**Product**
A magnet plate for 384-well PCR plates: an unpowered stand that pulls magnetic beads out of suspension while liquid is drawn off.

**Who needs it and why**
- Laboratories that clean up nucleic acids, by hand or on a pipetting robot.
- Tips must reach the well bottoms without being jammed or bent, so the stand has to give way under them and come back.

**Must fit**
- Deck nests for the ANSI/SLAS 1 footprint: 127.76 x 85.48 mm, ±0.25, corner radius 3.18. The smallest nest is 128.3 x 86.1 mm.
- PCR plates to ANSI/SLAS 4: 24 x 16 wells at 4.5 mm pitch, the first 12.13 and 8.99 mm from the edges. Wells are about 2.35 mm across outside, 3 mm above the skirt's foot, and narrower below. Makes vary.
- Fingers or robot jaws that take the PCR plate by its long sides: up to 65 mm wide, reaching 5 mm below its foot and 2 mm inside its outline.

**Targets**
- Beads from 4 to 40 µl gather on the well wall, clear of the bottom.
- Gives at least 2 mm at any well, with no more than 20 N on the whole plate at full travel.
- Does not sag under a full PCR plate (0.4 N).
- Height at most 32 mm; mass at most 800 g.
- Survives 100 N downwards, even on one small spot, and a sideways hand push of 100 N.

**Environment**
- 4 to 80 °C, spills, wiping with 70% ethanol.

**Business**
- 300 a year.
- Middle to premium price: fit and function come first, but tooling must pay back at this volume.
- We are a small laboratory equipment maker with a general machine shop. Outside firms offer moulding, casting, printing, sheet metal, springs, finishing and catalogue parts.

## Design

**Getting a magnet beside every well**

The wells stand 4.5 mm apart, so the magnets have to live in the gaps. Bars between the rows get 4.5 - 2.35 = 2.15 mm. A round post where four wells meet gets the diagonal: 6.36 - 2.35 = 4.0 mm. The post is nearly twice as thick, and one serves four wells. That makes 96 posts, 12 x 8 at 9 mm pitch, the first 14.38 and 11.24 mm from the edges.

I choose 4 mm nickel-plated NdFeB rods, bought ground to ±0.02 mm, and let them stand 3 mm above the top face. The skirt should land on that face before the cones wedge. The rods' 0.3 mm edge radius helps, because the full 4 mm starts 0.3 mm lower, where the cones are thinner. The field is steepest at a post's top edge, so the beads should collect there, on the wall. I estimate 0.4 T at a height level with about 3 µl, still to be tested.

Neighbouring posts alternate in polarity and stand on a ferritic steel plate that closes their flux underneath. At 1.5 mm thick, the flux of one foot (12.6 mm², at most 1.25 T) leaves through a rim of π x 4 x 1.5 = 18.8 mm², at about 0.8 T. Corner posts have neighbours on only two sides, so the steel there runs close to saturation. Stainless 430 is magnetic and bears wiping; 304 would not close the flux.

**Giving way under the tips**

Soft pads under a rigid stand are the simplest cushion, but they have no upper stop, so the working height would drift as they take a set. I prefer a moving carrier (top plate, magnets and steel plate) on four springs, with a solid stop at each end of 3 mm of travel.

The corners lie outside the post grid. A shoulder bolt in each one does three jobs: it guides the carrier, its head is the upper stop, and its shoulder centres a spring. The bolts stand at 115 x 72.5 mm centres, which leaves 1.9 mm of plate outside their 9 mm counterbores.

Height settles where the springs stand. On top of an 11 mm base the stack is 11 + 8.5 + 1.5 + 9 + 3 = 33 mm, over the limit. A thin base saves the height but leaves nothing under the carrier to stop it after 3 mm. So I sink the springs 5.5 mm into the corners of the thick base, and the stack becomes 27.5 mm. The steel plate then lands on the base after 3 mm, with solid metal under every post.

The carrier weighs about 3.4 N. Each spring has 0.5 mm stainless 304 wire, 6.5 mm outside diameter and five active coils: 70,000 x 0.5⁴ / (8 x 6³ x 5) = 0.506 N/mm. From 12 mm free to 8.5 mm fitted, four give 7.1 N, which holds up the carrier and a full PCR plate (3.8 N). At full travel they give 13.2 N, so the tips and the PCR plate supply 9.8 N plus some rubbing. Wire of 0.6 mm in the same envelope would ask for about 25 N.

**A plate that slides, tilts and grows**

The top plate is acetal, which slides on the steel shoulders without grease and yields enough for a press fit. Its thickness follows from the bolts. The counterbore is 7 mm deep: 3 mm for the head, 3 mm of travel and 1 mm to spare under the PCR plate. Another 2 mm of floor does the guiding. That makes 9 mm, and with 3 mm proud the posts are a plain 12 mm long.

At 80 °C the acetal outgrows the aluminium base by 87 x 10⁻⁶ x 60 x 68 = 0.35 mm at each bolt. A round 5.15 mm hole has 0.085 mm of play a side and would bind after some 14 degrees of warming. So the guides are slots, 5.15 x 6 mm, pointing to the centre. They leave 0.5 mm each way for growth, yet hold the plate within ±0.16 mm lengthwise and ±0.10 mm across.

Tips on one side tilt the carrier by up to 2.2° before its long edge lands. A guide as high as the whole plate would then need 0.29 mm of play across the slot, and there is 0.17. The 2 mm floor needs 0.06.

Two recesses in the long sides, 75 mm long, 3 mm in and 6 mm down, admit the jaws. They keep a 3 mm floor, since a through notch would bare the steel plate's edge.

Glue holds poorly on acetal. The post holes are reamed to 3.97 mm, for 0.03 mm of interference over nearly 9 mm. I estimate 280 N to press a post in. The steel plate sets the height, not the fit, so a post whose grip has relaxed still stands true and clings to the steel.

**The base and a push from the side**

An acetal base would grow 0.8 mm in length at 80 °C and jam in the smallest nest. A steel one would weigh over 900 g alone. Aluminium 6061-T6 grows 0.18 mm and weighs about 320 g.

A sideways push is worst along the length. The slots lie 32° off that axis, so from a push at the middle of an end each bolt takes 100 / (4 x 0.533) = 46.9 N. It acts 11 mm above the ledge: 516 N mm. Near a corner the push also turns the carrier and puts about 62 N on two of the bolts, or 680 N mm. A 4 mm shoulder on an M3 thread, tightened to 0.4 N m, would keep its seat closed only up to about 530 N mm. So the bolts have 5 mm shoulders and M4 threads. Tightened to 0.8 N m, each clamps with about 800 / (0.2 x 4) = 1,000 N, which keeps the shoulder's seat closed up to about 1,040 N mm.

**Making 300 a year**

No mould pays back at this number, and 9 mm of solid acetal would sink in one. The top plate is milled from plate, with post holes and guide slots cut in one set-up so that they agree. The base is milled from plate, tapped and anodised with the threads masked. Its corner pockets have 5.5 mm radii, so a 10 mm cutter can sweep round them. The steel plate is laser cut from 1.5 mm sheet, deburred and passivated. Its 5.4 mm holes only clear the shoulders, because a cut edge is no sliding fit. The springs are coiled to order. Magnets and shoulder bolts (5 x 12 mm, M4) are bought. A bolt thread longer than 5 mm is cut back, as the ledge under it is only 5.5 mm thick.

**Putting it together**

The steel plate goes on a non-magnetic jig with the top plate over it, on stepped pins that centre holes under slots within 0.1 mm. The magnets are pressed in singly, polarity checked, until each seats on the steel. The springs go on the base's ledges, the carrier goes on the springs, and the bolts are tightened crosswise with threadlocker while the carrier is held down.

**Against the brief**

- Deck nest: met. The base is 127.76 x 85.48 mm, with 0.27 mm a side at the ends of the smallest nest. The hot top plate grows 0.8 mm, so nests with walls above 12 mm need a check.
- PCR plate fit: the grid matches the standard. Clearance is almost nil at the stated well size, so fat wells may touch first. To be tested for each make, cold and hot; one whose wells do touch first needs shorter or thinner posts.
- Jaws: met, with 75 mm of length, 6 mm of depth and at least 2.9 mm inwards after play.
- Beads on the wall from 4 to 40 µl: to be tested.
- Give: met. It is 3 mm when level. A lone tip off the centre tilts the carrier, which at worst first touches the base when that well has sunk about 1.8 mm; it then rocks on that point and goes on giving, past 2 mm, for a little more force.
- Force at full travel: met by calculation, 9.8 N; the rubbing is to be tested.
- No sag: met. It takes 3.7 N at the centre to start the carrier, and 1.7 N even at a corner.
- Height: met, 27.5 mm. Mass: met, about 680 g.
- 100 N downwards: met. On one post it presses the foot at 11 MPa, through steel onto the base; the 430 yields at about 205 MPa.
- 100 N sideways: not shown yet, and still to be tested. With the four bolts sharing evenly, the seats start to open at about 200 N at the middle of an end, and at 100 x 1,040 / 680 = about 150 N near a corner. This is the weakest point, since play in the slots can load one bolt before the others. If two bolts carry a push at the middle of an end, each takes 100 / (2 x 0.533) = 93.8 N, or 1,032 N mm, which leaves nothing to spare for a push near a corner. Before release the bolts must be made larger, and worked out for uneven sharing.
- 4 to 80 °C and ethanol: met for the materials. The magnets bear 80 °C at most, so the stand must never be autoclaved, and bleach corrodes them.
- Price: not costed. Parts and assembly must be priced at 300 a year before release.

Spills in a counterbore run down the bolt onto a ledge open on two sides, where they can be wiped off. The gap under the carrier is harder to reach: only 3 mm high, and closed to a cloth until the four bolts are out. So wiping stays open there. Either the carrier must come off more easily, or the laboratories must agree to unscrew it for cleaning, which they have yet to be asked.

design.py (build123d, millimetres) builds the pieces and their assembly, and ends with product, the parts list, where each made piece names the folder of its shop programs. Its other words: bodies: what moves as one, the first standing still; joins: how the copies of a body hold; joints: a tree, each at 0 in the pose drawn; stops: copies that meet at the end of a range; springs: their two ends; order: each copy with the way it comes from, and how far; show: about six seconds of the product at work; carries: the load of its use; yearly: how many are made in a year; spec: the ratings, loads, sizes and flows of such a product.

FILE: design.py
from math import atan2, degrees

from build123d import *


# Microplate footprint, ANSI/SLAS 1
LENGTH, WIDTH = 127.76, 85.48

# Posts: one in each group of four wells of a 384-well plate, ANSI/SLAS 4
COLUMNS, ROWS, PITCH = 12, 8, 9
POST_D, POST_EDGE_R = 4, 0.3
POST_L = 12  # N38 rods, ground to +-0.02 across, magnetised along the axis, neighbours opposite
POST_PROUD = 3  # the PCR plate's skirt lands on the top face before its well cones wedge on the posts
POST_HOLE_D = 3.97  # 5/32 inch reamer: a light press fit from face to face, which leaves no crevice

# Top plate
TOP_T = POST_L - POST_PROUD
TOP_CORNER_R, EDGE_BREAK = 1.6, 0.2
RECESS_L, RECESS_W, RECESS_DEPTH, RECESS_R = 75, 3, 6, 2
BOLT_X, BOLT_Y = 115, 72.5
COUNTERBORE_D, COUNTERBORE_DEPTH = 9, 7
GUIDE_W, GUIDE_L = 5.15, 6  # slots that point to the centre: the plate stays centred, and can tilt and expand

# Support plate: lies on the springs, carries the top plate, seats the posts in one plane and closes their flux
SUPPORT_L, SUPPORT_W, SUPPORT_T, SUPPORT_R = 126, 84, 1.5, 2
SUPPORT_HOLE_D = 5.4  # clears a bolt's shoulder by less than the spring's wire

# Base: stands in a deck nest, ANSI/SLAS 1
BASE_T, BASE_CORNER_R = 11, 3.18
LEAD_IN = 0.5  # into the deck nest
LEDGE, LEDGE_R = 11, 5.5  # corner ledges for springs and bolts, open to both sides so that spills run off
THREAD_MOUTH_D = 4.1
STROKE = 3  # gap between base and support plate

# Shoulder bolt: a stock precision shoulder screw, 5 mm shoulder, M4
HEAD_D, HEAD_CHAMFER, SOCKET_AF, POINT_D = 8, 0.4, 2.5, 2.3
HEAD_H, SOCKET_DEPTH, POINT_DEPTH = 3, 1.5, 0.5
SHOULDER_D, SHOULDER_L = 4.98, 12
THREAD_D, THREAD_PITCH, THREAD_L, THREAD_CHAMFER = 4, 0.7, 5, 0.5
RELIEF_D, RELIEF_L = 3.1, 0.7

# Spring
SPRING_D, WIRE_D, ACTIVE_COILS, FREE_LENGTH = 6.5, 0.5, 5, 12

# Heights at rest
SUPPORT_Z = BASE_T + STROKE
TOP_Z = SUPPORT_Z + SUPPORT_T
FACE_Z = TOP_Z + TOP_T
HEAD_Z = FACE_Z - COUNTERBORE_DEPTH
LEDGE_Z = HEAD_Z - SHOULDER_L
FITTED_LENGTH = SUPPORT_Z - LEDGE_Z
HEIGHT = TOP_Z + POST_L

POSTS = [(p.position.X, p.position.Y) for p in GridLocations(PITCH, PITCH, COLUMNS, ROWS)]
BOLTS = [(p.position.X, p.position.Y) for p in GridLocations(BOLT_X, BOLT_Y, 2, 2)]
ON_FLOOR = (Align.CENTER, Align.CENTER, Align.MIN)


def make_top_plate():
    with BuildPart() as plate:
        with BuildSketch():
            RectangleRounded(LENGTH, WIDTH, TOP_CORNER_R)
        extrude(amount=TOP_T)
        # Gripper recesses in the long sides
        with BuildSketch(Plane.XY.offset(TOP_T)):
            with GridLocations(0, WIDTH, 1, 2):
                RectangleRounded(RECESS_L, 2 * RECESS_W, RECESS_R)
        extrude(amount=-RECESS_DEPTH, mode=Mode.SUBTRACT)
        faces = plate.faces().sort_by(Axis.Z)
        chamfer(faces[0].edges() + faces[-1].edges(), EDGE_BREAK)
        # Post holes
        with Locations(Plane.XY.offset(TOP_T)), Locations(*POSTS):
            Hole(POST_HOLE_D / 2)
        # Counterbores and guide slots
        with Locations(Plane.XY.offset(TOP_T)), Locations(*BOLTS):
            Hole(COUNTERBORE_D / 2, COUNTERBORE_DEPTH)
        with BuildSketch():
            with Locations(*[Location((x, y), degrees(atan2(y, x))) for x, y in BOLTS]):
                SlotOverall(GUIDE_L, GUIDE_W)
        extrude(amount=TOP_T, mode=Mode.SUBTRACT)
    return plate.part


def make_base():
    with BuildPart() as base:
        with BuildSketch():
            RectangleRounded(LENGTH, WIDTH, BASE_CORNER_R)
        extrude(amount=BASE_T)
        # Corner ledges
        with BuildSketch(Plane.XY.offset(LEDGE_Z)):
            with GridLocations(LENGTH, WIDTH, 2, 2):
                RectangleRounded(2 * LEDGE, 2 * LEDGE, LEDGE_R)
        extrude(amount=BASE_T - LEDGE_Z, mode=Mode.SUBTRACT)
        faces = base.faces().sort_by(Axis.Z)
        chamfer(faces[0].edges() + faces[-1].edges(), LEAD_IN)
        # Threads for the shoulder bolts
        with Locations(Plane.XY.offset(LEDGE_Z)), Locations(*BOLTS):
            CounterSinkHole(THREAD_D / 2, THREAD_MOUTH_D / 2, counter_sink_angle=90)
    return base.part


def make_support_plate():
    with BuildPart() as sheet:
        with BuildSketch():
            RectangleRounded(SUPPORT_L, SUPPORT_W, SUPPORT_R)
            with Locations(*BOLTS):
                Circle(SUPPORT_HOLE_D / 2, mode=Mode.SUBTRACT)
        extrude(amount=SUPPORT_T)
    return sheet.part


def make_magnet():
    with BuildPart() as magnet:
        Cylinder(POST_D / 2, POST_L, align=ON_FLOOR)
        fillet(magnet.edges().filter_by(GeomType.CIRCLE), POST_EDGE_R)
    return magnet.part


def make_shoulder_bolt():
    with BuildPart() as bolt:
        Cylinder(HEAD_D / 2, HEAD_H, align=ON_FLOOR)
        chamfer(bolt.faces().sort_by(Axis.Z)[-1].edges(), HEAD_CHAMFER)
        with BuildSketch():
            Circle(SHOULDER_D / 2)
        extrude(amount=-SHOULDER_L)
        with BuildSketch(Plane.XY.offset(-SHOULDER_L)):
            Circle(RELIEF_D / 2)
        extrude(amount=-RELIEF_L)
        with BuildSketch(Plane.XY.offset(-SHOULDER_L - RELIEF_L)):
            Circle(THREAD_D / 2)
        extrude(amount=RELIEF_L - THREAD_L)
        chamfer(bolt.faces().sort_by(Axis.Z)[0].edges(), THREAD_CHAMFER)
        with BuildSketch(Plane.XY.offset(HEAD_H)):
            RegularPolygon(SOCKET_AF / 2, 6, major_radius=False)
        extrude(amount=-SOCKET_DEPTH, mode=Mode.SUBTRACT)
        # Drill point in the socket's floor
        with Locations((0, 0, HEAD_H - SOCKET_DEPTH - POINT_DEPTH)):
            Cone(0, POINT_D / 2, POINT_DEPTH, align=ON_FLOOR, mode=Mode.SUBTRACT)
    return bolt.part


def make_spring():
    with BuildPart() as spring:
        with BuildSketch():
            Circle(SPRING_D / 2)
            Circle(SPRING_D / 2 - WIRE_D, mode=Mode.SUBTRACT)
        extrude(amount=FITTED_LENGTH)
    return spring.part


if __name__ == "__main__":
    magnet, bolt, spring = make_magnet(), make_shoulder_bolt(), make_spring()
    assembly = Compound(children=[
        Location((0, 0, 0)) * make_base(),  # Base-1
        Location((0, 0, TOP_Z)) * make_top_plate(),  # Top plate-1
        Location((0, 0, SUPPORT_Z)) * make_support_plate(),  # Support plate-1
        *[Location((x, y, TOP_Z)) * magnet for x, y in POSTS],  # Magnet
        *[Location((x, y, LEDGE_Z)) * spring for x, y in BOLTS],  # Spring
        *[Location((x, y, HEAD_Z)) * bolt for x, y in BOLTS],  # Shoulder bolt
    ])

magnets = [f"Magnet-{n + 1}" for n in range(len(POSTS))]
springs = [f"Spring-{n + 1}" for n in range(len(BOLTS))]
bolts = [f"Shoulder bolt-{n + 1}" for n in range(len(BOLTS))]
UP, DOWN = [0, 0, 1], [0, 0, -1]
MIDDLE = (len(POSTS) + ROWS) // 2  # a post next to the centre

product = {
    "name": "Post magnet plate for 384-well PCR plates",
    "yearly": 300,
    "pieces": {
        "Base": {
            "folder": "base", "material": "aluminium 6061-T6", "finish": "anodised aluminium",
            "threads": [{"male": False, "d": THREAD_D, "pitch": THREAD_PITCH, "from": [x, y, LEDGE_Z], "to": [x, y, 0]}
                        for x, y in BOLTS]},
        "Top plate": {"folder": "top_plate", "material": "acetal (POM)", "finish": "white plastic"},
        "Support plate": {"folder": "support_plate", "material": "stainless steel 430", "finish": "stainless steel"},
        "Spring": {"folder": "spring", "material": "stainless steel 304", "finish": "stainless steel"},
        "Magnet": {"bought": f"MAGNET {POST_D}x{POST_L}", "material": "magnet NdFeB", "finish": "nickel"},
        "Shoulder bolt": {
            "bought": f"precision shoulder screw {SHOULDER_D:.0f} x {SHOULDER_L}, M{THREAD_D} x {THREAD_L}, stainless",
            "material": "stainless steel 303", "finish": "stainless steel",
            "threads": [{"male": True, "d": THREAD_D, "pitch": THREAD_PITCH,
                         "from": [0, 0, -SHOULDER_L - RELIEF_L], "to": [0, 0, -SHOULDER_L - THREAD_L]}]},
    },
    "bodies": {"base": ["Base-1", *bolts, *springs], "carrier": ["Top plate-1", "Support plate-1", *magnets]},
    "joins": [*[[m, "Top plate-1", "press"] for m in magnets], *[[m, "Support plate-1", "magnet"] for m in magnets]],
    "joints": [{"name": "cushion", "type": "slide", "on": "base", "moves": "carrier",
                "at": [0, 0, TOP_Z], "axis": DOWN, "range": [0, STROKE]}],
    "stops": [{"joint": "cushion", "at": 0, "between": ["Top plate-1", bolts[0]]},  # on all four heads
              {"joint": "cushion", "at": STROKE, "between": ["Support plate-1", "Base-1"]}],
    "springs": [{"copy": s, "from": ["base", [x, y, LEDGE_Z]], "to": ["carrier", [x, y, SUPPORT_Z]]}
                for s, (x, y) in zip(springs, BOLTS)],
    "order": [
        {"group": "carrier", "steps": [
            {"put": ["Support plate-1"]},
            {"put": ["Top plate-1"], "from": UP, "travel": 10},  # both flat on the press bed, over stepped pins that centre the corner holes under the slots
            {"put": magnets, "from": UP, "travel": 15}]},  # pressed down onto the support plate one at a time
        {"put": ["Base-1"]},
        {"put": springs, "from": UP, "travel": 10},
        {"put": ["@carrier"], "from": UP, "travel": 15},
        {"put": bolts, "from": UP, "travel": 25},  # screwed in at 0.8 N m with removable threadlocker
    ],
    "show": [{"move": {"cushion": 1}, "seconds": 1}, {"move": {"cushion": 0}, "seconds": 1},
             {"move": {"cushion": STROKE}, "seconds": 2}, {"move": {"cushion": 0}, "seconds": 2}],
    "carries": [{"on": ["Top plate-1"], "newtons": 0.4}],  # a full PCR plate, which stands on its skirt
    "spec": {
        "size": [LENGTH, WIDTH, HEIGHT], "grams": 680,
        "mates": [["Base-1", "SBS plate"], ["Top plate-1", "pitch 9"]],
        "wetted": [], "meets": ["water", "ethanol"], "range_c": [4, 80],  # only the PCR plate touches the sample
        "loads": [{"on": "Top plate-1", "newtons": 100, "way": DOWN, "at": [0, 0, FACE_Z]},  # a pipetting head driven onto the lower stop
                  {"on": magnets[MIDDLE], "newtons": 100, "way": DOWN, "at": [*POSTS[MIDDLE], HEIGHT]},  # the same head striking one post
                  {"on": "Top plate-1", "newtons": 100, "way": [1, 0, 0], "at": [-LENGTH / 2, 0, HEAD_Z]}],  # a hand's push from the side
        "acts": [
            {"act": "lift", "mate": "SBS nest", "from": 0, "to": 30, "grip": "Base-1", "at": [0, -WIDTH / 2, BASE_T / 2],
             "by": ["weight"], "curve": [[0, 6.7], [30, 6.7]], "source": "worked"},
            {"act": "PCR plate on", "mate": "384-well PCR plate", "from": 10, "to": 0, "hold": "Base-1", "at": [0, 0, FACE_Z],
             "by": ["weight"], "curve": [[10, -0.4], [0, -0.4]], "source": "worked"},
            {"act": "cushion press", "joint": "cushion", "from": 0, "to": STROKE, "grip": "Top plate-1", "hold": "Base-1",
             "at": [0, 0, FACE_Z], "by": [*springs, *[["Top plate-1", b] for b in bolts]],
             "curve": [[0, 3.7], [STROKE, 9.8]], "source": "worked"},
            {"act": "cushion return", "joint": "cushion", "from": STROKE, "to": 0, "grip": "Top plate-1", "hold": "Base-1",
             "at": [0, 0, FACE_Z], "by": springs, "curve": [[STROKE, -9.8], [0, -3.7]], "source": "worked"},
            {"act": "PCR plate off", "mate": "384-well PCR plate", "from": 0, "to": 10, "hold": "Base-1", "at": [0, 0, FACE_Z],
             "by": ["weight"], "curve": [[0, 0.4], [10, 0.4]], "source": "worked"},
        ],
    },
}
